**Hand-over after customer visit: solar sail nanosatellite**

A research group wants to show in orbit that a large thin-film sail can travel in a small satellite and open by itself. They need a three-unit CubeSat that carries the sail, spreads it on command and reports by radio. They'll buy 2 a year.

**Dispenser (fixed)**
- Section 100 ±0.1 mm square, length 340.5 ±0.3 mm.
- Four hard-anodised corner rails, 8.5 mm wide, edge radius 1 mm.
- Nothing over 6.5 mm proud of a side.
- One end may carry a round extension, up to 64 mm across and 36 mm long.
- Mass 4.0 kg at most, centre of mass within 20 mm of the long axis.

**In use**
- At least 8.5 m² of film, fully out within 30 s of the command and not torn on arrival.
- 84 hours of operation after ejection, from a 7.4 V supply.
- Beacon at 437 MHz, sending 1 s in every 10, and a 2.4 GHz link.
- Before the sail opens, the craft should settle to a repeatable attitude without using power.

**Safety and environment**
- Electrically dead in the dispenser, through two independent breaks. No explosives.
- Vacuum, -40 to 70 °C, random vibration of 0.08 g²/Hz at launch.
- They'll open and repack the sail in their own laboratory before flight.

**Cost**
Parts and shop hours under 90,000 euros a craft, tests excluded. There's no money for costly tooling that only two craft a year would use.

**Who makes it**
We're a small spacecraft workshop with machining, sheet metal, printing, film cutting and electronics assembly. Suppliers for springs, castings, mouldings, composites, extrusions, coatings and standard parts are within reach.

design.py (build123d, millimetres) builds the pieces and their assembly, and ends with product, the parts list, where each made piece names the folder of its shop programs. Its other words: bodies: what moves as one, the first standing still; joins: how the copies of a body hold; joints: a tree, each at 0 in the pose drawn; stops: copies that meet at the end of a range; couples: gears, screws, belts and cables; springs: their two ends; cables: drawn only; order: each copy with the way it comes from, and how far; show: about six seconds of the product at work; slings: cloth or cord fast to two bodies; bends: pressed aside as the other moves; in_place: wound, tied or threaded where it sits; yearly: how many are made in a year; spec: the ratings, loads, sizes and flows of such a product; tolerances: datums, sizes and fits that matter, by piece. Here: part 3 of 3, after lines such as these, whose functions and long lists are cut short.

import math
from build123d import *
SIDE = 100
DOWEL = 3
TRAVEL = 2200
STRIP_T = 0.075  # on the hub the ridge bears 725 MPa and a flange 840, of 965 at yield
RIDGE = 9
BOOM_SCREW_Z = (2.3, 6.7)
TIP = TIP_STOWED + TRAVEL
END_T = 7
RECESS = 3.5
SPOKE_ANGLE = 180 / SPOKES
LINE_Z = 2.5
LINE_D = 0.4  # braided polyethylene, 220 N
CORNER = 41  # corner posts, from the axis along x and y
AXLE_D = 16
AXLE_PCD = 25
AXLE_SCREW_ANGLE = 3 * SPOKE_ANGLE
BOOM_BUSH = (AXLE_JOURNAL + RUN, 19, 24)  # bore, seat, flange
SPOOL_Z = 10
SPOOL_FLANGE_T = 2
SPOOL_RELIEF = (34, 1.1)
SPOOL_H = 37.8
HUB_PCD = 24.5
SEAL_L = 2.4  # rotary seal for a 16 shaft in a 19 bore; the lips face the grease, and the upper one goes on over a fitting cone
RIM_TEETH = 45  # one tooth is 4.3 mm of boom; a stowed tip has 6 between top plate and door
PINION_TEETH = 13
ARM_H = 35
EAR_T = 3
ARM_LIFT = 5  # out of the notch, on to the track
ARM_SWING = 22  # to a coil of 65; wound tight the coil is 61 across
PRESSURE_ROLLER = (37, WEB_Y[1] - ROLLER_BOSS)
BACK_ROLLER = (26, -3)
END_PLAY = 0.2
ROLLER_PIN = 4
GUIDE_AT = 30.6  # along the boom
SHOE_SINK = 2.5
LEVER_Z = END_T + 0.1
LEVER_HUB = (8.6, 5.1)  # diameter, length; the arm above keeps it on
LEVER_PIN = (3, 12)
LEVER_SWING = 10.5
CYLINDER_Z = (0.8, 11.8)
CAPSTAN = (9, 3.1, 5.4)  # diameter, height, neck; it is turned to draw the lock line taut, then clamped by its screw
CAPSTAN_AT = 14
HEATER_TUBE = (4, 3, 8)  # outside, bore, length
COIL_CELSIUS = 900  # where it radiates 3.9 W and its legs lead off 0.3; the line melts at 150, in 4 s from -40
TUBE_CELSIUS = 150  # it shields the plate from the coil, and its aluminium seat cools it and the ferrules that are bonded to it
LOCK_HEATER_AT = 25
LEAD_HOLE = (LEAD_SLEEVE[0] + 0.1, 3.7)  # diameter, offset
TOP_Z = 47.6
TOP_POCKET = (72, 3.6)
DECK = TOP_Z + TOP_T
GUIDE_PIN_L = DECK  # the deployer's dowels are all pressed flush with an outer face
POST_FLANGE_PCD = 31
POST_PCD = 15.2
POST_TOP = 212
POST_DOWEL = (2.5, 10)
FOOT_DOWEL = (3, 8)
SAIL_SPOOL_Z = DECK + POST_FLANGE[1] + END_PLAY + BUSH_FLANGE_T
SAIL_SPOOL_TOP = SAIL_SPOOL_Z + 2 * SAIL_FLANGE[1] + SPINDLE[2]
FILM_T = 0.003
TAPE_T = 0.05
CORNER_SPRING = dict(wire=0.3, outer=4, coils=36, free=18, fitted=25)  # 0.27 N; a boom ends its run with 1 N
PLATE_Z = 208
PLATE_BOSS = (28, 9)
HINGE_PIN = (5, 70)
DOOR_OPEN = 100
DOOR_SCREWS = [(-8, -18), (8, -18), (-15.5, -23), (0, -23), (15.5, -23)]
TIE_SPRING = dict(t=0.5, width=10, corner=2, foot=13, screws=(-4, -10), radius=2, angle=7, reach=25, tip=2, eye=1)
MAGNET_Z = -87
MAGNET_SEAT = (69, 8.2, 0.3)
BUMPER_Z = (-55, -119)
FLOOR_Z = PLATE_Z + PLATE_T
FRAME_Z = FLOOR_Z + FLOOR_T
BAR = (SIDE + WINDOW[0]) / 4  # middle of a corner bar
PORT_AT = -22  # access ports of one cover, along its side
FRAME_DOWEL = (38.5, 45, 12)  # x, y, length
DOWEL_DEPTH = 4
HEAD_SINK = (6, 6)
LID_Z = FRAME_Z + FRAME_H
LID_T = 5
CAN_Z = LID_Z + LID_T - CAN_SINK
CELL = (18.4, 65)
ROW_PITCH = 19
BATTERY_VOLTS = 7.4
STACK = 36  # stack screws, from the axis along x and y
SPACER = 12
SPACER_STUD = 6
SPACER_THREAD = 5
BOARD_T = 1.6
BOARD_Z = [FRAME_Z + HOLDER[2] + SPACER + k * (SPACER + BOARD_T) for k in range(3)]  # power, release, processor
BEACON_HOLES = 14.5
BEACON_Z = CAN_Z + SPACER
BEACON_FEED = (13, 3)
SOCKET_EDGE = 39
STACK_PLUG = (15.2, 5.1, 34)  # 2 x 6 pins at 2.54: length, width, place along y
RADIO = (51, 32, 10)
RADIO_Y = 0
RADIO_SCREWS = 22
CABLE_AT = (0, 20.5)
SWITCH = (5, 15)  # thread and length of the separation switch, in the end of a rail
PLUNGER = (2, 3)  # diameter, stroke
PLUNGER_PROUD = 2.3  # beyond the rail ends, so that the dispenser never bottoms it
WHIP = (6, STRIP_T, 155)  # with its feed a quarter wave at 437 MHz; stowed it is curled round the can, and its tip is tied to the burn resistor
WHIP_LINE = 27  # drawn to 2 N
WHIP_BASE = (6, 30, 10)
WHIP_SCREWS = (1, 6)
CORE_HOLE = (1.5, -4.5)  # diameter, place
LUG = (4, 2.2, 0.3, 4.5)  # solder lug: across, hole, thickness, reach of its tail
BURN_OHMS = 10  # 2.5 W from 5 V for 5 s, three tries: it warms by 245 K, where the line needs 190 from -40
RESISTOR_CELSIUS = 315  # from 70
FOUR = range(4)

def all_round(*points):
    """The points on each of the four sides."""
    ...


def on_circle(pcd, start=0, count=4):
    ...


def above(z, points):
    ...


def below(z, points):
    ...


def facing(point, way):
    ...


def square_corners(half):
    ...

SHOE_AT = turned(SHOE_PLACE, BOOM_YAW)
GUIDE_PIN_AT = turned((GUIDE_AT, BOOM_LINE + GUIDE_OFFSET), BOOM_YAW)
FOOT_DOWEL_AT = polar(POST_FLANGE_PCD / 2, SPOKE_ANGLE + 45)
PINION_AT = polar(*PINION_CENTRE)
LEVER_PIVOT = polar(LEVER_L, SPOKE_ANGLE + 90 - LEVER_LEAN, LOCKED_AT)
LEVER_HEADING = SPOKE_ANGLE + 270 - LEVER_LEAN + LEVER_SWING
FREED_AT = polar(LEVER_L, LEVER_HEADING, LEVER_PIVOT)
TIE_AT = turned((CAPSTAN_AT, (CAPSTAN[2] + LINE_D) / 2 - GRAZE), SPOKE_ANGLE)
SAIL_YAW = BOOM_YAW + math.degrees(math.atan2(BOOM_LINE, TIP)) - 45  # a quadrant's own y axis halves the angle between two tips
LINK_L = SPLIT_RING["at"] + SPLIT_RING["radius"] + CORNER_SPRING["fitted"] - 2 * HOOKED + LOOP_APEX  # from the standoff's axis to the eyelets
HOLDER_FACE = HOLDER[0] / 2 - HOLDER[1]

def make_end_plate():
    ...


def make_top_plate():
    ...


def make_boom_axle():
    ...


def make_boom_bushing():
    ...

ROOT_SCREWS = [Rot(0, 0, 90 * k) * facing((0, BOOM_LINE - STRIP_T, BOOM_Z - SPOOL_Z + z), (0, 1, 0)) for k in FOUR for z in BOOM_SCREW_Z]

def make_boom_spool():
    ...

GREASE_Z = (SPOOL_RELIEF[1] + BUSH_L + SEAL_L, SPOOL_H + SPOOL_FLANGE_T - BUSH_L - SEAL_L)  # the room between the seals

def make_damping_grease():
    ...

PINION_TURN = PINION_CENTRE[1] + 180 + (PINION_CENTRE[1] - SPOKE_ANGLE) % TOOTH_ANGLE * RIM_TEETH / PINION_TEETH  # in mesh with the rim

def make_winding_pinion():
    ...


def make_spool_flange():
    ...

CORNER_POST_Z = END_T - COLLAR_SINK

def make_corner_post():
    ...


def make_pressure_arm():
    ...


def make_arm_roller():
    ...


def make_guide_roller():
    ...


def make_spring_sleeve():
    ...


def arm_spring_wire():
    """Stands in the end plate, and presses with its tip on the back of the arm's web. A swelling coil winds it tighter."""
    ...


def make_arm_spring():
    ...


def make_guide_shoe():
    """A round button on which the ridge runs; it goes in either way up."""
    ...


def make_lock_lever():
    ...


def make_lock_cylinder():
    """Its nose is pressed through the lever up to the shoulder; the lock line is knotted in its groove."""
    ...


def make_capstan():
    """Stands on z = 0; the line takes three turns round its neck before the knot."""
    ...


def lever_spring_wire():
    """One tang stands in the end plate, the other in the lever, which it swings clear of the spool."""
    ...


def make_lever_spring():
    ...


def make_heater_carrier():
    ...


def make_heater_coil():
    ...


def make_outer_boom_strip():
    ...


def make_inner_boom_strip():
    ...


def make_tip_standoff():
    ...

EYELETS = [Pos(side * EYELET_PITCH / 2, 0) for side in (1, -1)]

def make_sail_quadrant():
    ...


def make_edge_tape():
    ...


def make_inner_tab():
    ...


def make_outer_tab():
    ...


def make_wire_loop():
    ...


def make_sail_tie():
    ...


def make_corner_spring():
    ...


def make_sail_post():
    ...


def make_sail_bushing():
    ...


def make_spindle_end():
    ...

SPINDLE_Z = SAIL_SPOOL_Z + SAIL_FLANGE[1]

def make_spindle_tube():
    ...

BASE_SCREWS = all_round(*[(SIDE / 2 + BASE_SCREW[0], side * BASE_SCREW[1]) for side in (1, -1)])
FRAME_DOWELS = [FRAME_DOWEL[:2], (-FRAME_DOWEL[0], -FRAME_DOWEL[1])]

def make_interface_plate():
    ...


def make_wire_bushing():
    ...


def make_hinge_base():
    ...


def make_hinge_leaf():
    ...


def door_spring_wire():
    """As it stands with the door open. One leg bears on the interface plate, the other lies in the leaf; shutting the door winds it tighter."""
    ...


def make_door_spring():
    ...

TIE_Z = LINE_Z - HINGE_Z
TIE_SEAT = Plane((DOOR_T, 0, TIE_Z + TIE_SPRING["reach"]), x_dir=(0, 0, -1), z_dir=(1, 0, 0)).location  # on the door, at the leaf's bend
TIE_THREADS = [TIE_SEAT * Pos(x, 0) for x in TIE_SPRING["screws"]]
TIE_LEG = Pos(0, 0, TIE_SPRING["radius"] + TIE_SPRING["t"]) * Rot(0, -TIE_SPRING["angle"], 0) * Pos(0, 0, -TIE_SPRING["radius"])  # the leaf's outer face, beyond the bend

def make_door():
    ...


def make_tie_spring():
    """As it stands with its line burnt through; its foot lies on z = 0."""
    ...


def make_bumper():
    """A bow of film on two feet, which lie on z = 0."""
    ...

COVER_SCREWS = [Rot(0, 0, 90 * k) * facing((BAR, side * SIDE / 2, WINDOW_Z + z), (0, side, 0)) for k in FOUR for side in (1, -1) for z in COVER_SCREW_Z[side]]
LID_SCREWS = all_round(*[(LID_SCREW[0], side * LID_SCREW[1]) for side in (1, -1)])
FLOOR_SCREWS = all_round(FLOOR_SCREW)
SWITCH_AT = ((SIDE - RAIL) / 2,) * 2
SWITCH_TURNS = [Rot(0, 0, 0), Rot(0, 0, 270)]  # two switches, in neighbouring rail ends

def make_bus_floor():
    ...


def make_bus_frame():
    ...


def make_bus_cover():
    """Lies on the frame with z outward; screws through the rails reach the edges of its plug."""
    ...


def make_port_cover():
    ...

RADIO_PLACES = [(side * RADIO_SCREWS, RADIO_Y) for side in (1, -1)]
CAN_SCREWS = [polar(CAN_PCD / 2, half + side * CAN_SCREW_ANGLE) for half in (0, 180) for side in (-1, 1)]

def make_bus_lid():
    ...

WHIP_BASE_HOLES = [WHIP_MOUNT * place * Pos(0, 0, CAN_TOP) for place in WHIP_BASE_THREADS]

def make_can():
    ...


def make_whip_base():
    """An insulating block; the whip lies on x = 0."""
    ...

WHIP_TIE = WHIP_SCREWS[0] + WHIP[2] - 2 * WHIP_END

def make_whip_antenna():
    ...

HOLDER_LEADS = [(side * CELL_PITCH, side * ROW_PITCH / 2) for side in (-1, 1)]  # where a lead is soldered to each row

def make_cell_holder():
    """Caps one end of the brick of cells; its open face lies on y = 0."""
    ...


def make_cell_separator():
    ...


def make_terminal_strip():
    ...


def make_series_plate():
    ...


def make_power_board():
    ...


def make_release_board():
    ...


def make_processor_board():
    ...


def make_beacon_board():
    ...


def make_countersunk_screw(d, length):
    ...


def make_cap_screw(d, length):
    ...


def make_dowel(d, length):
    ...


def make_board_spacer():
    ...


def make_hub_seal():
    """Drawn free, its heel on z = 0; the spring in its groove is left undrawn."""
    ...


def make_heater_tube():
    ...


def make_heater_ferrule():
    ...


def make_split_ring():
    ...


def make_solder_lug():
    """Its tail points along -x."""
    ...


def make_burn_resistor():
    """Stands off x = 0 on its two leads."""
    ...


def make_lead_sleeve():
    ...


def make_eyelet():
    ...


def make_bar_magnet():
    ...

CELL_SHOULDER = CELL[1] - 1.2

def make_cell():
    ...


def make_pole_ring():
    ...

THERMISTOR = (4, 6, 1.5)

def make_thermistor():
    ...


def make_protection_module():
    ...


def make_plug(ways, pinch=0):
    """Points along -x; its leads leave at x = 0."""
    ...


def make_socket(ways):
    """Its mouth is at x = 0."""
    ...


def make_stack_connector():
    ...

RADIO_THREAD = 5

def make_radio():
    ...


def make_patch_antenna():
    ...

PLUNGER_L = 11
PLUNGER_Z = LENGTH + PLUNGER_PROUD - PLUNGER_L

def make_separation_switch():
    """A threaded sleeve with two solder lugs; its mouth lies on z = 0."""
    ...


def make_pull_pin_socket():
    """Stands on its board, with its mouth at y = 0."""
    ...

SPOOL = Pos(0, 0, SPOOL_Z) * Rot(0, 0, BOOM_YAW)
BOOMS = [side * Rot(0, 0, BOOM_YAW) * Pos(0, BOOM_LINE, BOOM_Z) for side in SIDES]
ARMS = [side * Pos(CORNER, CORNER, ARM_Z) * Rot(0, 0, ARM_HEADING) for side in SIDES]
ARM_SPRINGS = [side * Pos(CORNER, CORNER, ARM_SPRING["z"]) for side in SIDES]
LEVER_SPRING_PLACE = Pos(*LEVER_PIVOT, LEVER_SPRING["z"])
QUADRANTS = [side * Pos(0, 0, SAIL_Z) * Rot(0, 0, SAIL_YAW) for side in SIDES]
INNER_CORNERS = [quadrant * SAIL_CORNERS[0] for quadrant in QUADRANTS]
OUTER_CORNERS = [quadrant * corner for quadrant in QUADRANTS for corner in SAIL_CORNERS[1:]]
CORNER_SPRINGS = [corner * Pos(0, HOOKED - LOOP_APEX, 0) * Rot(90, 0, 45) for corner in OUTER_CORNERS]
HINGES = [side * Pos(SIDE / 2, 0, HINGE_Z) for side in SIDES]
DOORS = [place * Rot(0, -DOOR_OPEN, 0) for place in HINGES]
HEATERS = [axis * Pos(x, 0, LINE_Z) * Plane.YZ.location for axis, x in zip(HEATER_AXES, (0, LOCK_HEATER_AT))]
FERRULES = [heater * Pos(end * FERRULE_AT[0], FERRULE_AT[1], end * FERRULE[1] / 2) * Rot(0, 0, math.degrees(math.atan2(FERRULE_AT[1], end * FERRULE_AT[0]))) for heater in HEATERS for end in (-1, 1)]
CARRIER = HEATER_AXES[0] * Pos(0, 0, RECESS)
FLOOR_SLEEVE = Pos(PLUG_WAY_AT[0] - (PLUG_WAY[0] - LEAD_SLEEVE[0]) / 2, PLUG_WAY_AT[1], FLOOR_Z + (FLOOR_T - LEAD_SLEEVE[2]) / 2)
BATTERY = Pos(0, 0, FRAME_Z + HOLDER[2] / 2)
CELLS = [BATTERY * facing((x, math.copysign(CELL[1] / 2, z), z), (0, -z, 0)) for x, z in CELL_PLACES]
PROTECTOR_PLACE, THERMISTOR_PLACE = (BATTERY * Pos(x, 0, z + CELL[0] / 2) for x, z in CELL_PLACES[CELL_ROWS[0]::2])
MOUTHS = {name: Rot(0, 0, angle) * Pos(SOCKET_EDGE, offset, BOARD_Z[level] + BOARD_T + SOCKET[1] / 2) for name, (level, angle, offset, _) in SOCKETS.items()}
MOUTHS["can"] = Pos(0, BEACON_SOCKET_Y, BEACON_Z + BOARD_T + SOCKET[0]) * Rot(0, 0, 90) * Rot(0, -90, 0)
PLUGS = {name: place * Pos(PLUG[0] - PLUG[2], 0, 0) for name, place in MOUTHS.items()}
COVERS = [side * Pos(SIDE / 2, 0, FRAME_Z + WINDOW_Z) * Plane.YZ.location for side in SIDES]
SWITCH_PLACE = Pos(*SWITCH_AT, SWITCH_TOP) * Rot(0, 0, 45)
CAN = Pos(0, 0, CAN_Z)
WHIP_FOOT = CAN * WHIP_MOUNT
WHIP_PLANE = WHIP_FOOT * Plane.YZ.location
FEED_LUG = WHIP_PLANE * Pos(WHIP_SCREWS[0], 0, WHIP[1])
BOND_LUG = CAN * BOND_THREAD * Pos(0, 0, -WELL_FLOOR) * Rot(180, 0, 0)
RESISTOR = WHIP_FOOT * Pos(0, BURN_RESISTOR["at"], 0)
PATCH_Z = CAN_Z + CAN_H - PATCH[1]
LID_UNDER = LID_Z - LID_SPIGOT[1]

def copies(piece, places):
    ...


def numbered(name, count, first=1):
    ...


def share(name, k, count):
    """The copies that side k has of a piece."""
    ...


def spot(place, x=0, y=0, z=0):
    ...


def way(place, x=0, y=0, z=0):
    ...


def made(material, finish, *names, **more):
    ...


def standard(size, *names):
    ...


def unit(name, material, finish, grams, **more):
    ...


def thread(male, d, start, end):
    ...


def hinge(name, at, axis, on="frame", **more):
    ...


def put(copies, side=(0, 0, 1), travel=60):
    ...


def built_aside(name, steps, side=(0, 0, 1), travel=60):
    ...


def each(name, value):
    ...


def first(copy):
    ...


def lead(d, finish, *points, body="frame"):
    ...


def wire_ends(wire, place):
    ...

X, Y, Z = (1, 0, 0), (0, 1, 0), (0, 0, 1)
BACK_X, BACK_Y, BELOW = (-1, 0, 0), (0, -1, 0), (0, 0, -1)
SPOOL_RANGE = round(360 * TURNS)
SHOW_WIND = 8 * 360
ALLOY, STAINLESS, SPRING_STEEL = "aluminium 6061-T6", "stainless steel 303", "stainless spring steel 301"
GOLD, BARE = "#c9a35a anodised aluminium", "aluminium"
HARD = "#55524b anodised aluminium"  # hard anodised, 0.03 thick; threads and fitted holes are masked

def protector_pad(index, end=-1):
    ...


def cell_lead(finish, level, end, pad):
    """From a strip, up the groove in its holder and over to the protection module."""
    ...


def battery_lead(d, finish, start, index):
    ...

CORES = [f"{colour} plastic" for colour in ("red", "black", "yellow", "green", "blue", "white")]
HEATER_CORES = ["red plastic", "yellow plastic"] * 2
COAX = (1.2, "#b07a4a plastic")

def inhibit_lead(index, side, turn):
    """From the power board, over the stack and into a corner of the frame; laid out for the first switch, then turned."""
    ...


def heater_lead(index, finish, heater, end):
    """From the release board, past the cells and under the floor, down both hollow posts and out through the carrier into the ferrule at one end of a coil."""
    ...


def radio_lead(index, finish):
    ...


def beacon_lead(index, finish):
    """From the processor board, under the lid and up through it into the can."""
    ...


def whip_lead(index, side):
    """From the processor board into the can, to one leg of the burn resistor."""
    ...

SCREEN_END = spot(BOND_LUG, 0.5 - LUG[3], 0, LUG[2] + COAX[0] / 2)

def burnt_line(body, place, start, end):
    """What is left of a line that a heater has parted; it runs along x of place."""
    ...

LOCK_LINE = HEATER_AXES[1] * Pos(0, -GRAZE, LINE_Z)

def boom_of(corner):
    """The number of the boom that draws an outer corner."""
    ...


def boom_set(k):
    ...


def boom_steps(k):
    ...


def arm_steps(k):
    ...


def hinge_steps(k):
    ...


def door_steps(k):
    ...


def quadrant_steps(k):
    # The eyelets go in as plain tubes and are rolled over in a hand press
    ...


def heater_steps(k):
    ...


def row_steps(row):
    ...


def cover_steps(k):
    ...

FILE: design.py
def lid_steps():
    outward = way(WHIP_FOOT, 1)
    can = [first("Beacon can-1"), put("Patch antenna-1", Z, 10), *built_aside("whip base", [first("Whip base-1"), put("Burn resistor-1", outward, 10)], outward, 15),
           put(numbered("Whip base screw", 2), Z, 15), put("Solder lug-2", BELOW, 40), put("Bond screw-1", BELOW, 40)]
    return built_aside("lid", [first("Bus lid-1"), put("S-band radio-1", BELOW, 10), put([*numbered("Radio screw", 2), "Wire bushing-2"], Z, 15),
                               put(numbered("Separation switch", 2) + numbered("Switch plunger", 2), BELOW, 25), put(numbered("Board spacer", 4, 13), Z, 15),
                               *built_aside("beacon", [first("Beacon board-1"), put("Upright socket-1", Z, 10)], Z, 10), put([*numbered("Board screw", 4, 5), "Six-way plug-2"], Z, 15),
                               *built_aside("can", can, Z, 40), put(numbered("Can screw", 4), BELOW, 15)], Z, 30)


def bus_steps():
    """The bus is built and tested on its own floor, with one side left open. As it is lowered on, the heaters' plug is drawn up through the floor and out of that side."""
    battery = [first("Series plate-1"), *row_steps(0), put("Cell separator-1", Z, 15), *row_steps(1), put(numbered("Terminal strip", 2), BACK_Y, 10),
               put(["Thermistor-1", "Protection module-1"], Z, 10), put("Cell holder-1", Y, 20), put("Cell holder-2", BACK_Y, 20)]
    return built_aside("bus", [
        first("Bus floor-1"),
        *built_aside("battery", battery, Z, 20), put(numbered("Battery screw", 4), BELOW, 30), put(numbered("Board spacer", 4), Z, 15),
        *built_aside("power", [first("Power board-1"), put(["Two-way socket-1", "Two-way socket-3", "Four-way socket-1", "Stack connector-1", "Pull-pin socket-1"], Z, 10)], Z, 10),
        put(numbered("Board spacer", 4, 5), Z, 15),
        *built_aside("release", [first("Release board-1"), put(["Four-way socket-2", "Stack connector-2"], Z, 10)], Z, 10),
        put(numbered("Board spacer", 4, 9), Z, 15),
        *built_aside("processor", [first("Processor board-1"), put(["Two-way socket-2", "Four-way socket-3", "Six-way socket-1"], Z, 10)], Z, 10),
        put(numbered("Board screw", 4), Z, 15),
        put("Bus frame-1", Z, 100), put(numbered("Floor screw", 4), BELOW, 15),
        *lid_steps(), put(numbered("Lid screw", 8), Z, 15),
        put(["Four-way plug-1", "Two-way plug-3"], BACK_Y, 20), put("Two-way plug-1", X, 20), put("Two-way plug-2", Y, 20), put(["Four-way plug-3", "Six-way plug-1"], BACK_X, 20),
        *[step for k in (1, 2, 3) for step in cover_steps(k)],
    ], Z, 30)


if __name__ == "__main__":
    assembly = Compound(children=[
        make_end_plate(),  # End plate-1
        Pos(0, 0, END_T) * Rot(0, 0, AXLE_SCREW_ANGLE) * make_boom_axle(),  # Boom axle-1
        *copies(make_countersunk_screw(2.5, 6), below(RECESS, on_circle(AXLE_PCD, AXLE_SCREW_ANGLE))),  # Axle screw

        *copies(make_corner_post(), above(CORNER_POST_Z, square_corners(CORNER))),  # Corner post
        *copies(make_countersunk_screw(3, 12), below(0, square_corners(CORNER)) + above(DECK, square_corners(CORNER))),  # Corner screw
        *copies(make_guide_shoe(), above(END_T - SHOE_SINK, all_round(SHOE_AT))),  # Guide shoe
        *copies(make_dowel(ROLLER_PIN, GUIDE_PIN_L), above(0, all_round(GUIDE_PIN_AT))),  # Guide pin
        *copies(make_guide_roller(), above(END_T + END_PLAY, all_round(GUIDE_PIN_AT))),  # Guide roller
        CARRIER * make_heater_carrier(),  # Heater carrier-1
        *copies(make_heater_tube(), HEATERS),  # Heater tube
        *copies(make_heater_coil(), HEATERS),  # Heater coil
        *copies(make_heater_ferrule(), FERRULES),  # Heater ferrule
        *copies(make_capstan(), below(RECESS, [TIE_AT])),  # Capstan
        *copies(make_countersunk_screw(2, 6), below(RECESS - CAPSTAN[1], [TIE_AT])),  # Tie screw
        Pos(*LEVER_PIVOT) * make_dowel(*LEVER_PIN),  # Lever pin-1
        Pos(*LEVER_PIVOT, LEVER_Z) * Rot(0, 0, LEVER_HEADING) * make_lock_lever(),  # Lock lever-1
        Pos(*FREED_AT, CYLINDER_Z[0]) * make_lock_cylinder(),  # Lock cylinder-1
        LEVER_SPRING_PLACE * make_lever_spring(),  # Lever spring-1
        SPOOL * make_boom_spool(),  # Boom spool-1
        Pos(*PINION_AT) * Rot(0, 0, PINION_TURN) * make_winding_pinion(),  # Winding pinion-1
        SPOOL * Pos(0, 0, GREASE_Z[0]) * make_damping_grease(),  # Damping grease-1
        *copies(make_hub_seal(), [SPOOL * p for p in above(GREASE_Z[0] - SEAL_L, [(0, 0)]) + below(GREASE_Z[1] + SEAL_L, [(0, 0)])]),  # Hub seal
        SPOOL * Pos(0, 0, SPOOL_H) * make_spool_flange(),  # Spool flange-1
        *copies(make_countersunk_screw(2, 6), [SPOOL * p for p in above(SPOOL_H + SPOOL_FLANGE_T, on_circle(HUB_PCD, 45))]),  # Flange screw
        *copies(make_boom_bushing(), [SPOOL * Pos(0, 0, SPOOL_RELIEF[1]), SPOOL * Pos(0, 0, SPOOL_H + SPOOL_FLANGE_T) * Rot(180, 0, 0)]),  # Boom bushing
        *copies(make_inner_boom_strip(), BOOMS),  # Inner boom strip
        *copies(make_outer_boom_strip(), BOOMS),  # Outer boom strip
        *copies(make_cap_screw(2, 4), [SPOOL * p * Pos(0, 0, 2 * STRIP_T) for p in ROOT_SCREWS]),  # Root screw
        *copies(make_tip_standoff(), [boom * Pos(TIP, 0, 0) for boom in BOOMS]),  # Tip standoff
        *copies(make_cap_screw(2, 3), [boom * facing((TIP, STRIP_T, z), (0, 1, 0)) for boom in BOOMS for z in BOOM_SCREW_Z]),  # Tip screw
        *copies(make_pressure_arm(), ARMS),  # Pressure arm
        *copies(make_spring_sleeve(), [arm * Pos(0, 0, EAR_T + END_PLAY) for arm in ARMS]),  # Spring sleeve
        *copies(make_arm_spring(), ARM_SPRINGS),  # Arm spring
        *copies(make_dowel(ROLLER_PIN, ARM_H), [arm * Pos(*p) for arm in ARMS for p in (PRESSURE_ROLLER, BACK_ROLLER)]),  # Roller pin
        *copies(make_arm_roller(), [arm * Pos(*p, EAR_T + END_PLAY) for arm in ARMS for p in (PRESSURE_ROLLER, BACK_ROLLER)]),  # Arm roller
        Pos(0, 0, TOP_Z) * make_top_plate(),  # Top plate-1
        Pos(0, 0, DECK) * make_sail_post(),  # Sail post-1
        Pos(POST_PCD / 2, 0, POST_TOP - POST_DOWEL[1] / 2) * make_dowel(*POST_DOWEL),  # Post dowel-1
        Pos(*FOOT_DOWEL_AT, TOP_Z + TOP_POCKET[1]) * make_dowel(*FOOT_DOWEL),  # Foot dowel-1
        *copies(make_countersunk_screw(3, 8), below(TOP_Z + TOP_POCKET[1], on_circle(POST_FLANGE_PCD, SPOKE_ANGLE))),  # Post foot screw
        *copies(make_spindle_end(), above(SAIL_SPOOL_Z, [(0, 0)]) + below(SAIL_SPOOL_TOP, [(0, 0)])),  # Spindle end
        Pos(0, 0, SPINDLE_Z) * Rot(0, 0, SAIL_YAW) * make_spindle_tube(),  # Spindle tube-1
        *copies(make_sail_bushing(), above(SAIL_SPOOL_Z, [(0, 0)]) + below(SAIL_SPOOL_TOP, [(0, 0)])),  # Sail bushing
        *copies(make_sail_quadrant(), QUADRANTS),  # Sail quadrant
        *copies(make_edge_tape(), [q * Pos(0, 0, FILM_T) for q in QUADRANTS]),  # Edge tape
        *copies(make_inner_tab(), [corner * Pos(0, 0, FILM_T + TAPE_T) for corner in INNER_CORNERS]),  # Inner tab
        *copies(make_outer_tab(), [corner * Pos(0, 0, FILM_T + TAPE_T) for corner in OUTER_CORNERS]),  # Outer tab
        *copies(make_eyelet(), [corner * eyelet for corner in INNER_CORNERS for eyelet in EYELETS]),  # Inner eyelet
        *copies(make_eyelet(), [corner * eyelet for corner in OUTER_CORNERS for eyelet in EYELETS]),  # Outer eyelet
        *copies(make_sail_tie(), INNER_CORNERS),  # Sail tie
        *copies(make_wire_loop(), OUTER_CORNERS),  # Wire loop
        *copies(make_corner_spring(), CORNER_SPRINGS),  # Corner spring
        *copies(make_split_ring(), [corner * Pos(0, -LINK_L, 0) for corner in OUTER_CORNERS]),  # Split ring
        Pos(0, 0, PLATE_Z) * make_interface_plate(),  # Interface plate-1
        *copies(make_cap_screw(2.5, 12), above(PLATE_Z + PLATE_BOSS[1], on_circle(POST_PCD, 45))),  # Post head screw
        *copies(make_wire_bushing(), below(PLATE_Z + PLATE_BOSS[1], [(0, 0)]) + below(CAN_Z, [CABLE_AT])),  # Wire bushing
        *copies(make_hinge_base(), HINGES),  # Hinge base
        *copies(make_countersunk_screw(3, 8), below(PLATE_Z, BASE_SCREWS)),  # Hinge screw
        *copies(make_dowel(*HINGE_PIN), [place * facing((0, -HINGE_PIN[1] / 2, 0), (0, 1, 0)) for place in HINGES]),  # Hinge pin
        *copies(make_door_spring(), HINGES),  # Door spring
        *copies(make_hinge_leaf(), DOORS),  # Hinge leaf
        *copies(make_door(), DOORS),  # Door
        *copies(make_countersunk_screw(2.5, 6), [door * facing((0, *p), (-1, 0, 0)) for door in DOORS for p in DOOR_SCREWS]),  # Door screw
        *copies(make_tie_spring(), [door * TIE_SEAT for door in DOORS]),  # Tie spring
        *copies(make_cap_screw(2, 3), [door * p * Pos(0, 0, TIE_SPRING["t"]) for door in DOORS for p in TIE_THREADS]),  # Tie spring screw
        *copies(make_bar_magnet(), [door * Pos(MAGNET_SEAT[2], 0, MAGNET_Z) for door in DOORS]),  # Bar magnet
        *copies(make_bumper(), [door * Plane((0, 0, z), x_dir=(0, 1, 0), z_dir=(-1, 0, 0)).location for door in DOORS for z in BUMPER_Z]),  # Bumper
        Pos(0, 0, FLOOR_Z) * make_bus_floor(),  # Bus floor-1
        *copies(make_countersunk_screw(2.5, 8), below(FLOOR_Z, FLOOR_SCREWS)),  # Floor screw
        *copies(make_cell_holder(), [BATTERY * Rot(0, 0, angle) * Pos(0, HOLDER_FACE, 0) for angle in (0, 180)]),  # Cell holder
        *copies(make_cell(), CELLS),  # Lithium-ion cell
        *copies(make_pole_ring(), [cell * Pos(0, 0, CELL_SHOULDER) for cell in CELLS]),  # Pole ring
        BATTERY * Pos(0, 0, (CELL[0] - ROW_PITCH) / 2) * make_cell_separator(),  # Cell separator-1
        *copies(make_terminal_strip(), [BATTERY * Pos(0, -CELL[1] / 2, z) * Rot(90, 0, 0) for _, z in HOLDER_LEADS]),  # Terminal strip
        BATTERY * Pos(0, CELL[1] / 2, 0) * Rot(-90, 0, 0) * make_series_plate(),  # Series plate-1
        THERMISTOR_PLACE * make_thermistor(),  # Thermistor-1
        PROTECTOR_PLACE * make_protection_module(),  # Protection module-1
        *copies(make_countersunk_screw(2.5, 12), below(FLOOR_Z, square_corners(STACK))),  # Battery screw
        *copies(make_board_spacer(), [p for z in BOARD_Z for p in above(z - SPACER, square_corners(STACK))] + above(CAN_Z, square_corners(BEACON_HOLES))),  # Board spacer
        Pos(0, 0, BOARD_Z[0]) * make_power_board(),  # Power board-1
        Pos(0, 0, BOARD_Z[1]) * make_release_board(),  # Release board-1
        Pos(0, 0, BOARD_Z[2]) * make_processor_board(),  # Processor board-1
        Pos(0, 0, BEACON_Z) * make_beacon_board(),  # Beacon board-1
        *copies(make_cap_screw(2.5, 6), above(BOARD_Z[2] + BOARD_T, square_corners(STACK)) + above(BEACON_Z + BOARD_T, square_corners(BEACON_HOLES))),  # Board screw
        *copies(make_stack_connector(), [Pos(0, STACK_PLUG[2], z + BOARD_T) for z in BOARD_Z[:2]]),  # Stack connector
        *copies(make_socket(2), [MOUTHS[name] for name in ("inhibit", "whip", "second inhibit")]),  # Two-way socket
        *copies(make_socket(4), [MOUTHS[name] for name in ("battery", "heaters", "radio")]),  # Four-way socket
        MOUTHS["beacon"] * make_socket(6),  # Six-way socket-1
        MOUTHS["can"] * make_socket(6),  # Upright socket-1
        *copies(make_plug(2), [PLUGS[name] for name in ("inhibit", "whip", "second inhibit")]),  # Two-way plug
        *copies(make_plug(4), [PLUGS[name] for name in ("battery", "heaters", "radio")]),  # Four-way plug
        *copies(make_plug(6), [PLUGS[name] for name in ("beacon", "can")]),  # Six-way plug
        *copies(make_dowel(DOWEL, FRAME_DOWEL[2]), above(FLOOR_Z - DOWEL_DEPTH, FRAME_DOWELS)),  # Frame dowel
        Pos(0, 0, FRAME_Z) * make_bus_frame(),  # Bus frame-1
        *copies(make_cap_screw(3, 20), below(PLATE_Z + HEAD_SINK[1], square_corners(BAR))),  # Frame screw
        *copies(make_bus_cover(), COVERS[:3]),  # Bus cover
        COVERS[3] * make_port_cover(),  # Port cover-1
        *copies(make_countersunk_screw(2.5, 16), [Pos(0, 0, FRAME_Z) * p for p in COVER_SCREWS]),  # Cover screw
        Pos(0, 0, LID_Z) * make_bus_lid(),  # Bus lid-1
        *copies(make_countersunk_screw(2.5, 10), above(LID_Z + LID_T, LID_SCREWS)),  # Lid screw
        Pos(0, RADIO_Y, LID_UNDER) * make_radio(),  # S-band radio-1
        *copies(make_countersunk_screw(2.5, 10), above(CAN_Z, RADIO_PLACES)),  # Radio screw
        *copies(make_separation_switch(), [turn * SWITCH_PLACE for turn in SWITCH_TURNS]),  # Separation switch
        *copies(make_dowel(PLUNGER[0], PLUNGER_L), [turn * Pos(*SWITCH_AT, PLUNGER_Z) for turn in SWITCH_TURNS]),  # Switch plunger
        Pos(PORT_AT, -SOCKET_EDGE, BOARD_Z[0] + BOARD_T) * make_pull_pin_socket(),  # Pull-pin socket-1
        CAN * make_can(),  # Beacon can-1
        *copies(make_countersunk_screw(2.5, 12), below(LID_UNDER, CAN_SCREWS)),  # Can screw
        Pos(0, 0, PATCH_Z) * make_patch_antenna(),  # Patch antenna-1
        WHIP_FOOT * make_whip_base(),  # Whip base-1
        *copies(make_countersunk_screw(2.5, 16), [CAN * p for p in WHIP_BASE_HOLES]),  # Whip base screw
        RESISTOR * make_burn_resistor(),  # Burn resistor-1
        WHIP_PLANE * make_whip_antenna(),  # Whip antenna-1
        *copies(make_solder_lug(), [FEED_LUG, BOND_LUG]),  # Solder lug
        *copies(make_cap_screw(2, 5), [FEED_LUG * Pos(0, 0, LUG[2]), WHIP_PLANE * Pos(WHIP_SCREWS[1], 0, WHIP[1])]),  # Whip screw
        BOND_LUG * Pos(0, 0, LUG[2]) * make_cap_screw(2, 4),  # Bond screw-1
        *copies(make_lead_sleeve(), [CARRIER * p for p in above(0, on_circle(2 * LEAD_HOLE[1], 90, 2))] + [FLOOR_SLEEVE]),  # Lead sleeve
    ])

product = {
    "name": "Solar sail nanosatellite",
    "yearly": 2,
    "pieces": {
        **made(ALLOY, HARD, "End plate", "Interface plate", "Door", "Bus frame", "Bus lid"),  # they carry the rails
        **made(ALLOY, GOLD, "Top plate", "Bus floor", "Bus cover", "Port cover", "Beacon can"),
        **made(ALLOY, BARE, "Boom spool", "Spool flange", "Pressure arm", "Lock lever", "Tip standoff", "Sail post", "Spindle end", "Spindle tube", "Heater carrier"),
        **made("aluminium 7075-T6", BARE, "Hinge base", "Hinge leaf"),  # they stop the flying door
        **made(STAINLESS, "stainless steel", "Boom axle", "Corner post", "Lock cylinder", "Capstan", "Winding pinion"),
        **made("PTFE", "white plastic", "Boom bushing", "Sail bushing", "Wire bushing", "Arm roller", "Guide roller", "Spring sleeve"),
        **made("acetal (POM)", "white plastic", "Guide shoe", "Cell holder"),
        **made("phenolic laminate", "#6b4a2a plastic", "Whip base"),
        **made(SPRING_STEEL, "#4a3418 steel", "Inner boom strip", "Outer boom strip", flexible=True),
        **made(SPRING_STEEL, "stainless steel", "Arm spring", "Door spring", "Lever spring", "Tie spring", "Whip antenna", flexible=True),
        **made("stainless steel 304", "stainless steel", "Corner spring", "Wire loop", flexible=True),
        **made("stainless steel 304", "stainless steel", "Heater coil", flexible=True),
        **made("PET", "#d2bc84 polished aluminium", "Sail quadrant", "Edge tape", flexible=True),
        **made("PET", "#b98a3c plastic", "Inner tab", "Outer tab", "Bumper", flexible=True),
        **made("stainless steel 304", "stainless steel", "Terminal strip", "Series plate"),
        **made("card", "#7d8a78 card", "Cell separator"),
        **made("FR4", "green plastic", "Power board", "Release board", "Processor board", "Beacon board"),
        **standard("ISO10642 M2x6", "Flange screw", "Tie screw"),
        **standard("ISO10642 M2.5x6", "Axle screw", "Door screw"),
        **standard("ISO10642 M2.5x8", "Floor screw"),
        **standard("ISO10642 M2.5x10", "Lid screw", "Radio screw"),
        **standard("ISO10642 M2.5x12", "Battery screw", "Can screw"),
        **standard("ISO10642 M2.5x16", "Cover screw", "Whip base screw"),
        **standard("ISO10642 M3x8", "Post foot screw", "Hinge screw"),
        **standard("ISO10642 M3x12", "Corner screw"),
        **standard("ISO4762 M2x3", "Tip screw", "Tie spring screw"),
        **standard("ISO4762 M2x4", "Root screw", "Bond screw"),
        **standard("ISO4762 M2x5", "Whip screw"),
        **standard("ISO4762 M2.5x6", "Board screw"),
        **standard("ISO4762 M2.5x12", "Post head screw"),
        **standard("ISO4762 M3x20", "Frame screw"),
        **standard(f"ISO2338 {ROLLER_PIN}x{GUIDE_PIN_L}", "Guide pin"),
        **standard(f"ISO2338 {LEVER_PIN[0]}x{LEVER_PIN[1]}", "Lever pin"),
        **standard(f"ISO2338 {POST_DOWEL[0]}x{POST_DOWEL[1]}", "Post dowel"),
        **standard(f"ISO2338 {ROLLER_PIN}x{ARM_H}", "Roller pin"),
        **standard(f"ISO2338 {FOOT_DOWEL[0]}x{FOOT_DOWEL[1]}", "Foot dowel"),
        **standard(f"ISO2338 {DOWEL}x{FRAME_DOWEL[2]}", "Frame dowel"),
        **standard(f"ISO2338 {HINGE_PIN[0]}x{HINGE_PIN[1]}", "Hinge pin"),
        "Board spacer": unit("hexagon standoff M2.5 x 12, male-female", "brass C360", "nickel", 2,
                             threads=[thread(True, 2.5, (0, 0, 0), (0, 0, -SPACER_STUD)), thread(False, 2.5, (0, 0, SPACER), (0, 0, SPACER - SPACER_THREAD))]),
        "Heater tube": unit("alumina tube 4 x 3, 8 long", "ceramic", "white ceramic", 0.17),
        "Heater ferrule": unit("wire ferrule 0.25 mm2, 4 long, crimped square", "copper", "tin", 0.02),
        "Damping grease": unit("silicone damping grease, 120 Pa s, low outgassing", "silicone", "clear", 1.2),
        "Hub seal": unit(f"spring-energised PTFE rotary seal {AXLE_D} x {BOOM_BUSH[1]} x {SEAL_L}, light spring, with locking ring", "PTFE", "dark grey plastic", 0.4, flexible=True),
        "Sail tie": unit("braided aramid cord 0.8 mm, 500 N", "fabric", "#d9c27a cord", 0.04, flexible=True),
        "Split ring": unit("split ring 4.3 mm, stainless spring wire, 50 N", SPRING_STEEL, "stainless steel", 0.04),
        "Pole ring": unit("self-adhesive fish paper ring for an 18650 cell", "card", "#7d8a78 card", 0.05),
        "Solder lug": unit("solder lug M2", "brass C260", "tin", 0.035),
        "Burn resistor": unit(f"metal film resistor {BURN_OHMS} ohms, 0.25 W, size 0204", "ceramic", "#7fa8c9 ceramic", 0.1),
        "Lead sleeve": unit("silicone sleeving 3 x 2, cut 6 long", "silicone", "white rubber", 0.03),
        "Inner eyelet": unit("eyelet 3 mm", "brass C260", "brass", 0.1),
        "Outer eyelet": unit("eyelet 3 mm", "brass C260", "brass", 0.1),
        "Bar magnet": unit("AlNiCo 5 bar magnet 60 x 8 x 3", "steel", "dark grey steel", 10.5),
        "Lithium-ion cell": unit("wide-temperature lithium-ion cell 18650, 3.7 V 2.6 Ah, discharge -40 to 85 C", "steel", "#3a6ea5 plastic", 47),
        "Protection module": unit("battery protection circuit for two lithium-ion cells in series, 7.4 V 5 A", "FR4", "green plastic", 2),
        "Thermistor": unit("NTC thermistor 10k, film type", "PET", "#b98a3c plastic", 0.2),
        "Stack connector": unit("stacking connector 2 x 6, 2.54 mm, 12 mm high", "PA6", "black plastic", 1.6),
        "Two-way socket": unit("JST S2B-XH-A socket", "PA6", "white plastic", 0.3),
        "Four-way socket": unit("JST S4B-XH-A socket", "PA6", "white plastic", 0.5),
        "Six-way socket": unit("JST S6B-XH-A socket", "PA6", "white plastic", 0.7),
        "Upright socket": unit("JST B6B-XH-A socket", "PA6", "white plastic", 0.6),
        "Two-way plug": unit("JST XHP-2 plug", "PA6", "white plastic", 0.2),
        "Four-way plug": unit("JST XHP-4 plug", "PA6", "white plastic", 0.4),
        "Six-way plug": unit("JST XHP-6 plug", "PA6", "white plastic", 0.6),
        "S-band radio": unit("S-band transceiver module 2.4 GHz, 5 V, 1 W output, in its case", ALLOY, BARE, 30,
                             threads=[thread(False, 2.5, (side * RADIO_SCREWS, 0, 0), (side * RADIO_SCREWS, 0, -RADIO_THREAD)) for side in (1, -1)]),
        "Patch antenna": unit("ceramic patch antenna 2.4 GHz, 25 x 25 x 4", "ceramic", "#d8cfb8 ceramic", 9),
        "Separation switch": unit("plunger switch M5, normally closed, sprung, 30 V 1 A", STAINLESS, "stainless steel", 1.8, threads=[thread(True, SWITCH[0], (0, 0, 0), (0, 0, -SWITCH[1]))]),
        "Switch plunger": unit("plunger switch M5, normally closed, sprung, 30 V 1 A", STAINLESS, "stainless steel", 0.3),
        "Pull-pin socket": unit("barrel socket PJ-102AH, 5.5 x 2.1 mm, with a normally closed contact, 24 V 5 A", "PBT-GF30", "black plastic", 1.3),
    },
    "bodies": {
        "frame": ["End plate-1"],
        "boom spool": ["Boom spool-1", "Spool flange-1", *numbered("Flange screw", 4), *numbered("Boom bushing", 2), *numbered("Root screw", 8), *numbered("Hub seal", 2), "Damping grease-1"],
        "winding pinion": ["Winding pinion-1"],
        **{f"boom {k + 1}": boom_set(k) for k in FOUR},
        "sail spool": ["Spindle tube-1", *numbered("Spindle end", 2), *numbered("Sail bushing", 2), *numbered("Sail quadrant", 4), *numbered("Edge tape", 4),
                       *numbered("Inner tab", 4), *numbered("Inner eyelet", 8), *numbered("Sail tie", 4)],
        **{f"door {k + 1}": [f"Door-{k + 1}", f"Hinge leaf-{k + 1}", f"Bar magnet-{k + 1}", *share("Door screw", k, 5), *share("Bumper", k, 2),
                             f"Tie spring-{k + 1}", *share("Tie spring screw", k, 2)] for k in FOUR},
        **{f"arm {k + 1}": [f"Pressure arm-{k + 1}", *share("Roller pin", k, 2)] for k in FOUR},
        **{f"arm roller {n}": [f"Arm roller-{n}"] for n in range(1, 9)},
        **{f"guide roller {k + 1}": [f"Guide roller-{k + 1}"] for k in FOUR},
        "lock lever": ["Lock lever-1", "Lock cylinder-1"],
        **{f"plunger {n}": [f"Switch plunger-{n}"] for n in (1, 2)},
    },
    "joins": [  # every pressed bushing is also captive behind its flange, or staked with its leads
        *[[copy, "End plate-1", "press"] for copy in (*numbered("Guide pin", 4), *numbered("Guide shoe", 4), "Lever pin-1")],
        *[[copy, "Boom spool-1", "press"] for copy in numbered("Boom bushing", 2) + numbered("Hub seal", 2)],
        *[[copy, f"Pressure arm-{k + 1}", "press"] for k in FOUR for copy in share("Roller pin", k, 2)],
        *[[f"Sail bushing-{n}", f"Spindle end-{n}", "press"] for n in (1, 2)],
        *[[f"Spindle end-{n}", "Spindle tube-1", "glue"] for n in (1, 2)],
        *[[f"Hinge pin-{k + 1}", f"Hinge base-{k + 1}", "press"] for k in FOUR],
        *[[copy, "Interface plate-1", "press"] for copy in (*numbered("Frame dowel", 2), "Wire bushing-1")],
        ["Wire bushing-2", "Bus lid-1", "press"],
        ["Lock cylinder-1", "Lock lever-1", "press"],
        *[[dowel, copy, "press"] for dowel, plate in (("Foot dowel-1", "Top plate-1"), ("Post dowel-1", "Interface plate-1")) for copy in ("Sail post-1", plate)],
        *[[copy, f"Heater {name}-{k + 1}", how] for k in (0, 1) for copy in share("Heater ferrule", k, 2) for name, how in (("coil", "crimp"), ("tube", "glue"))],
        ["Heater carrier-1", "End plate-1", "glue"], ["Heater tube-1", "Heater carrier-1", "glue"], ["Heater tube-2", "End plate-1", "glue"],
        *[[f"Lead sleeve-{n}", "Heater carrier-1", "glue"] for n in (1, 2)],
        *[[f"Inner boom strip-{k + 1}", f"Outer boom strip-{k + 1}", "weld"] for k in FOUR],  # seam welded along the ridge
        *[[f"Sail quadrant-{k + 1}", f"Edge tape-{k + 1}", "glue"] for k in FOUR],
        *[[f"Inner tab-{k + 1}", f"Edge tape-{k + 1}", "glue"] for k in FOUR],
        *[[copy, f"Edge tape-{k + 1}", "glue"] for k in FOUR for copy in share("Outer tab", k, 2)],
        *[[copy, f"Inner tab-{k + 1}", "crimp"] for k in FOUR for copy in share("Inner eyelet", k, 2)],
        *[[copy, f"Outer tab-{n + 1}", "crimp"] for n in range(8) for copy in share("Outer eyelet", n, 2)],
        *[[f"Sail tie-{k + 1}", copy, "tie"] for k in FOUR for copy in ("Spindle tube-1", *share("Inner eyelet", k, 2))],
        # Loops are bent shut through the eyelets, rings are wound through the standoff's head, and the springs are hooked into both
        *[[f"Wire loop-{n + 1}", copy, "tie"] for n in range(8) for copy in (*share("Outer eyelet", n, 2), f"Corner spring-{n + 1}")],
        *[[f"Split ring-{n + 1}", copy, "tie"] for n in range(8) for copy in (f"Tip standoff-{boom_of(n)}", f"Corner spring-{n + 1}")],
        *[[copy, f"Door-{k + 1}", "glue"] for k in FOUR for copy in (f"Bar magnet-{k + 1}", *share("Bumper", k, 2))],
        *[[copy, f"Terminal strip-{row + 1}", "weld"] for row in (0, 1) for copy in share("Lithium-ion cell", row, 4)],  # spot welded, as is the series plate
        *[[copy, "Series plate-1", "weld"] for copy in numbered("Lithium-ion cell", 8)],
        *[[f"Pole ring-{n}", f"Lithium-ion cell-{n}", "glue"] for n in range(1, 9)], *[["Cell separator-1", copy, "glue"] for copy in numbered("Lithium-ion cell", 4)],
        ["Burn resistor-1", "Whip base-1", "glue"], ["Pull-pin socket-1", "Power board-1", "solder"], ["Two-way socket-2", "Processor board-1", "solder"],
        ["Protection module-1", "Lithium-ion cell-5", "glue"], ["Thermistor-1", "Lithium-ion cell-7", "glue"], ["Patch antenna-1", "Beacon can-1", "glue"],
        ["Two-way socket-1", "Power board-1", "solder"], ["Two-way socket-3", "Power board-1", "solder"], ["Four-way socket-1", "Power board-1", "solder"], ["Four-way socket-2", "Release board-1", "solder"],
        ["Four-way socket-3", "Processor board-1", "solder"], ["Six-way socket-1", "Processor board-1", "solder"], ["Upright socket-1", "Beacon board-1", "solder"],
        ["Stack connector-1", "Power board-1", "solder"], ["Stack connector-2", "Release board-1", "solder"],
        # The plugs hold by the friction lock of their housings and a dab of epoxy
        *[[f"Two-way plug-{n}", f"Two-way socket-{n}", "press"] for n in (1, 2, 3)],
        *[[f"Four-way plug-{n}", f"Four-way socket-{n}", "press"] for n in (1, 2, 3)],
        ["Six-way plug-1", "Six-way socket-1", "press"], ["Six-way plug-2", "Upright socket-1", "press"],
    ],
    "joints": [
        hinge("boom spool", (0, 0, SPOOL_Z + SPOOL_H / 2), Z, range=[0, SPOOL_RANGE], after=each("arm", -ARM_LIFT)),
        hinge("winding pinion", (*PINION_AT, END_T / 2), Z),
        *[dict(name=f"boom {k + 1}", type="slide", on="frame", moves=f"boom {k + 1}", at=spot(BOOMS[k], GUIDE_AT, 0, RIDGE / 2), axis=way(BOOMS[k], 1), range=[-TRAVEL, 0]) for k in FOUR],
        hinge("sail spool", (0, 0, (SAIL_SPOOL_Z + SAIL_SPOOL_TOP) / 2), Z),
        *[hinge(f"door {k + 1}", spot(HINGES[k]), way(HINGES[k], y=1), range=[0, DOOR_OPEN]) for k in FOUR],
        *[hinge(f"arm {k + 1}", spot(ARMS[k], z=ARM_H / 2), Z, range=[-ARM_SWING, 0]) for k in FOUR],
        *[hinge(f"arm roller {2 * k + n + 1}", spot(ARMS[k], *p, ARM_H / 2), Z, on=f"arm {k + 1}") for k in FOUR for n, p in enumerate((PRESSURE_ROLLER, BACK_ROLLER))],
        *[hinge(f"guide roller {k + 1}", spot(Rot(0, 0, 90 * k), *GUIDE_PIN_AT, (END_T + TOP_Z) / 2), Z) for k in FOUR],
        hinge("lock lever", (*LEVER_PIVOT, LEVER_Z + LEVER_HUB[1] / 2), Z, range=[-LEVER_SWING, 0]),
        *[dict(name=f"plunger {n}", type="slide", on="frame", moves=f"plunger {n}", at=spot(turn, *SWITCH_AT, LID_Z + LID_T), axis=list(Z), range=[-PLUNGER[1], 0]) for n, turn in enumerate(SWITCH_TURNS, 1)],
    ],
    "stops": [
        *[{"joint": f"door {k + 1}", "at": at, "between": [f"{moving}-{k + 1}", fixed]} for k in FOUR
          for at, moving, fixed in ((0, "Hinge leaf", f"Hinge base-{k + 1}"), (DOOR_OPEN, "Door", "End plate-1"))],
        *[{"joint": f"arm {k + 1}", "at": 0, "between": [f"Arm roller-{2 * k + 1}", f"Root screw-{2 * k + 2}"]} for k in FOUR],
        {"joint": "boom spool", "at": 0, "between": ["Boom spool-1", "Arm roller-1"]},
        {"joint": "lock lever", "at": 0, "between": ["Lock cylinder-1", "End plate-1"]},
        {"joint": "lock lever", "at": -LEVER_SWING, "between": ["Lock cylinder-1", "Boom spool-1"]},
    ],
    "couples": [{"follows": f"boom {k + 1}", "drive": "boom spool", "between": [f"Inner boom strip-{k + 1}", "Boom spool-1"], "friction": True} for k in FOUR] + [
        {"follows": "winding pinion", "drive": "boom spool", "ratio": -RIM_TEETH / PINION_TEETH, "between": ["Winding pinion-1", "Boom spool-1"]}],

    "slings": [[f"{name}-{k + 1}", f"boom {k + 1}", f"boom {(k + 1) % 4 + 1}"] for name in ("Sail quadrant", "Edge tape") for k in FOUR],
    "bends": [  # a boom flattens as it passes between its guide roller and a back roller, and lies on the spool under the pressure rollers
        *[[f"Outer boom strip-{k + 1}", copy] for k in FOUR for copy in ("Boom spool-1", f"Guide roller-{k + 1}", f"Arm roller-{2 * k + 1}", f"Roller pin-{2 * k + 1}")],
        *[[f"Inner boom strip-{k + 1}", copy] for k in FOUR for copy in ("Boom spool-1", *share("Arm roller", (k - 1) % 4, 2), *share("Roller pin", (k - 1) % 4, 2))],
    ],
    "springs": [
        *[{"copy": f"Corner spring-{n + 1}", "from": [f"boom {boom_of(n)}", spot(place, z=CORNER_SPRING["fitted"])], "to": [f"boom {boom_of(n)}", spot(place)]} for n, place in enumerate(CORNER_SPRINGS)],
        # A coiled boom pushes itself out with 1.1 to 1.7 N against the grease in the hub, and is at rest when straight.
        *[{"copy": f"{side} boom strip-{k + 1}", "from": ["frame", spot(BOOMS[k], 0, 0, RIDGE / 2)], "to": [f"boom {k + 1}", spot(BOOMS[k], TIP, 0, RIDGE / 2)]} for side in ("Inner", "Outer") for k in FOUR],
        *[{"copy": f"Door spring-{k + 1}", "from": ["frame", ends[0]], "to": [f"door {k + 1}", ends[1]]} for k in FOUR for ends in [wire_ends(door_spring_wire(), HINGES[k])]],
        *[{"copy": f"Arm spring-{k + 1}", "from": ["frame", ends[0]], "to": [f"arm {k + 1}", ends[1]]} for k in FOUR for ends in [wire_ends(arm_spring_wire(), ARM_SPRINGS[k])]],
        *[{"copy": "Lever spring-1", "from": ["frame", ends[0]], "to": ["lock lever", ends[1]]} for ends in [wire_ends(lever_spring_wire(), LEVER_SPRING_PLACE)]],
    ],
    # Supply: eight cells, two in series and four in parallel, 7.4 V 10.4 Ah, 3 A at most, through a protection module to J1 of the power board (5 A fuse).
    # The bus has no heater, so the cells are rated for its whole range: at -40 they keep 54 of their 77 Wh, of which the 84 hours take 46, and give 0.5 A each.
    # Two inhibits that share no part: the first separation switch, on J2 of the power board, holds off the transistor in the plus line, and the second, on J5, one of its own in the minus line.
    # Until it is drawn before launch, the pull pin opens the battery's minus line too, in its socket, J4.
    # The charger's plug (8.4 V, 2 A) takes the place of the pull pin, so the craft stays dead while it charges. There is no stop button.
    # Rails on the stack connectors: switched battery 7.4 V 3 A; 5 V 2 A from a step-down converter; 3.3 V 0.3 A from a linear regulator.
    # Door heater and lock heater: 3.9 ohms hot, pulses limited to 1.5 A and timed to a mean of 4.2 W, for 15 s, one at a time and while the S-band radio sleeps, each by its own transistor, rated for a 3 V gate, behind an arming switch, from J2 of the release board; that plug is the only joint between bus and sail module.
    # Burn resistor of the whip: 5 V 0.5 A from J5 of the processor board. Battery thermistor: J1 of the power board, read by the processor.
    # S-band radio: 5 V, 0.5 A while it sends and asleep otherwise, and a serial line from J2 of the processor board; J4, behind the port cover, takes the programmer.
    # UHF beacon: 3.3 V 0.12 A and SPI from J3 of the processor board; a 50 ohm cable from its J2 feeds the whip. No joint has a motor, brake or encoder, and no lead crosses a joint.
    # The heater leads have PTFE insulation, and their copper keeps the ferrules cool. The leads are staked with epoxy at each bushing and at the carrier, which is left out
    "cables": [
        cell_lead("black plastic", 0, -1, 0), cell_lead("red plastic", 1, -1, 1), cell_lead("white plastic", 1, 1, 2),
        battery_lead(1.4, "red plastic", protector_pad(2), 0), battery_lead(1.4, "black plastic", protector_pad(3), 1),
        *[battery_lead(0.6, "white plastic", spot(THERMISTOR_PLACE, side, -THERMISTOR[1] / 2, THERMISTOR[2] / 2), index) for side, index in ((-1, 2), (1, 3))],
        *[inhibit_lead(index, side, turn) for turn in SWITCH_TURNS for index, side in ((1, 1), (0, -1))],
        *[heater_lead(index, finish, index // 2, index % 2 * 2 - 1) for index, finish in enumerate(HEATER_CORES)],
        *[radio_lead(index, finish) for index, finish in enumerate(CORES[:4])],
        *[beacon_lead(index, finish) for index, finish in enumerate(CORES)],
        whip_lead(0, -1), whip_lead(1, 1),
        lead(*COAX, ((0, RADIO_Y + RADIO[1] / 2, 320), Y), ((*CABLE_AT, 325), Z), ((*CABLE_AT, 350), Z), ((-7, 18, 356), (-1, -0.6, 0)), ((-13, 6, 357), BACK_Y), ((-6, -1, 358), X), ((0, 0, 365), Z), ((0, 0, PATCH_Z), Z)),
        # The screen of the whip's cable ends on the lug in the can's top, and its core goes on through the base to the lug on the whip
        lead(*COAX, ((*BEACON_FEED, BEACON_Z + BOARD_T), Z), ((5, -5, 363), (-1, -0.3, 0.3)), ((-5, 0, 366), (-1, 1.2, 0.2)), (SCREEN_END, BACK_X)),
        lead(0.5, "white plastic", (SCREEN_END, (-0.4, 0, -1)), *[(spot(WHIP_FOOT, x, CORE_HOLE[1]), way(WHIP_FOOT, 1)) for x in (-WHIP_BASE[0] - 1, -0.5)],
             (spot(FEED_LUG, 0.5 - LUG[3], 0, LUG[2] + 0.25), way(FEED_LUG, 1))),
        # Stowed, two lines each tie two neighbouring doors, along opposite sides of the middle heater's coil; a third, wound taut on the capstan, draws the lock cylinder in through the other,
        # and a fourth ties the whip's tip to the burn resistor; all are drawn as burnt through
        *[burnt_line(f"door {k + 1}", DOORS[k] * Pos(0, 0, TIE_Z), (TIE_SEAT * TIE_LEG * Pos(TIE_SPRING["reach"], 0)).position.X, -SIDE / 2) for k in FOUR],
        burnt_line("frame", LOCK_LINE, CAPSTAN_AT, LOCK_HEATER_AT - 1),
        burnt_line("lock lever", Rot(0, 0, math.degrees(math.atan2(*FREED_AT[::-1]))) * Pos(0, 0, LINE_Z), math.hypot(*FREED_AT) - 1, LOCK_HEATER_AT + HEATER_TUBE[2] / 2 + 1),
        burnt_line("frame", WHIP_PLANE * Pos(0, 0, WHIP[1] + LINE_D / 2), WHIP_TIE, WHIP_TIE + WHIP_LINE),
    ],
    "order": [
        first("End plate-1"),
        put(["Boom axle-1", "Lever pin-1", *numbered("Guide shoe", 4), *numbered("Guide pin", 4), *numbered("Corner post", 4)]),
        put([*numbered("Axle screw", 4), *numbered("Corner screw", 4), "Capstan-1", "Heater carrier-1"], BELOW, 20),
        put([*numbered("Lead sleeve", 2), "Tie screw-1"], BELOW, 15), *heater_steps(0), *heater_steps(1),
        *built_aside("lock", [first("Lock lever-1"), put("Lock cylinder-1", BELOW, 15)]),
        put(["Lever spring-1", "Winding pinion-1", *numbered("Guide roller", 4)]),
        *built_aside("spool", [first("Boom spool-1"), put("Hub seal-1", BELOW, 20), put("Boom bushing-1", BELOW, 15), *[step for k in FOUR for step in boom_steps(k)]]),
        *[step for k in FOUR for step in arm_steps(k)],
        put("Spool flange-1", Z, 15), put(numbered("Flange screw", 4), Z, 15), {"put": ["Damping grease-1"], "in_place": "poured"}, put("Hub seal-2", Z, 25), put("Boom bushing-2", Z, 20),
        *built_aside("deck", [first("Top plate-1"), put("Sail post-1", Z, 20), put(numbered("Post foot screw", 4), BELOW, 15), put("Foot dowel-1", BELOW, 15)], Z, 20),
        put(numbered("Corner screw", 4, 5), Z, 20),
        *built_aside("spindle", [first("Spindle tube-1"), put("Spindle end-1", BELOW, 20), put("Spindle end-2", Z, 20), put("Sail bushing-1", BELOW, 15), put("Sail bushing-2", Z, 15)], Z, 170),
        *built_aside("interface", [first("Interface plate-1"), put([*numbered("Frame dowel", 2), "Wire bushing-1"], Z, 15), *[step for k in FOUR for step in hinge_steps(k)]], Z, 20),
        put(numbered("Post head screw", 4), Z, 25), put("Post dowel-1", Z, 20),
        # The heater leads are drawn through the posts, and only then do their contacts go into the plug's housing
        *bus_steps(), put(numbered("Frame screw", 4), BELOW, 35), {"put": ["Lead sleeve-3"], "in_place": "threaded"}, put("Four-way plug-2", X, 20), *cover_steps(0),
        *[step for k in FOUR for step in door_steps(k)],
        *[put(copy, way(WHIP_FOOT, 1), 10) for copy in ("Whip antenna-1", "Solder lug-1", numbered("Whip screw", 2))],
        *[step for k in FOUR for step in quadrant_steps(k)],  # the film comes last; it is brought in folded, and opened out on the table
        *[{"put": numbered(name, 8), "in_place": "opened"} for name in ("Wire loop", "Corner spring", "Split ring")],
    ],
    "show": [
        {"move": each("arm", -ARM_LIFT), "seconds": 0.1},
        {"move": {"boom spool": SHOW_WIND, "sail spool": SHOW_WIND / 3, "plunger 1": -PLUNGER_PROUD, "plunger 2": -PLUNGER_PROUD, **each("door", DOOR_OPEN / 2), **each("arm", -ARM_SWING * 0.6)}, "seconds": 1.4},
        {"move": {"lock lever": -LEVER_SWING}, "seconds": 0.2},
        {"move": {"plunger 1": 0, "plunger 2": 0, **each("door", 0)}, "seconds": 0.7},
        {"move": {"lock lever": 0}, "seconds": 0.2},
        {"move": {"boom spool": 0, "sail spool": 0, **each("arm", -ARM_LIFT)}, "seconds": 3.5, "steady": True},
        {"move": each("arm", 0), "seconds": 0.1},
    ],
    "tolerances": {"together": [["Interface plate", "Sail post"], ["Top plate", "Sail post"]]},
    "spec": {"grams": 4000, "volts": BATTERY_VOLTS, "run_hours": 84, "celsius": [-40, 70], "g2_per_hz": 0.08,
             "hot": {**dict.fromkeys(numbered("Heater coil", 2), COIL_CELSIUS), **dict.fromkeys(numbered("Heater tube", 2) + numbered("Heater ferrule", 4), TUBE_CELSIUS), "Burn resistor-1": RESISTOR_CELSIUS}},
}
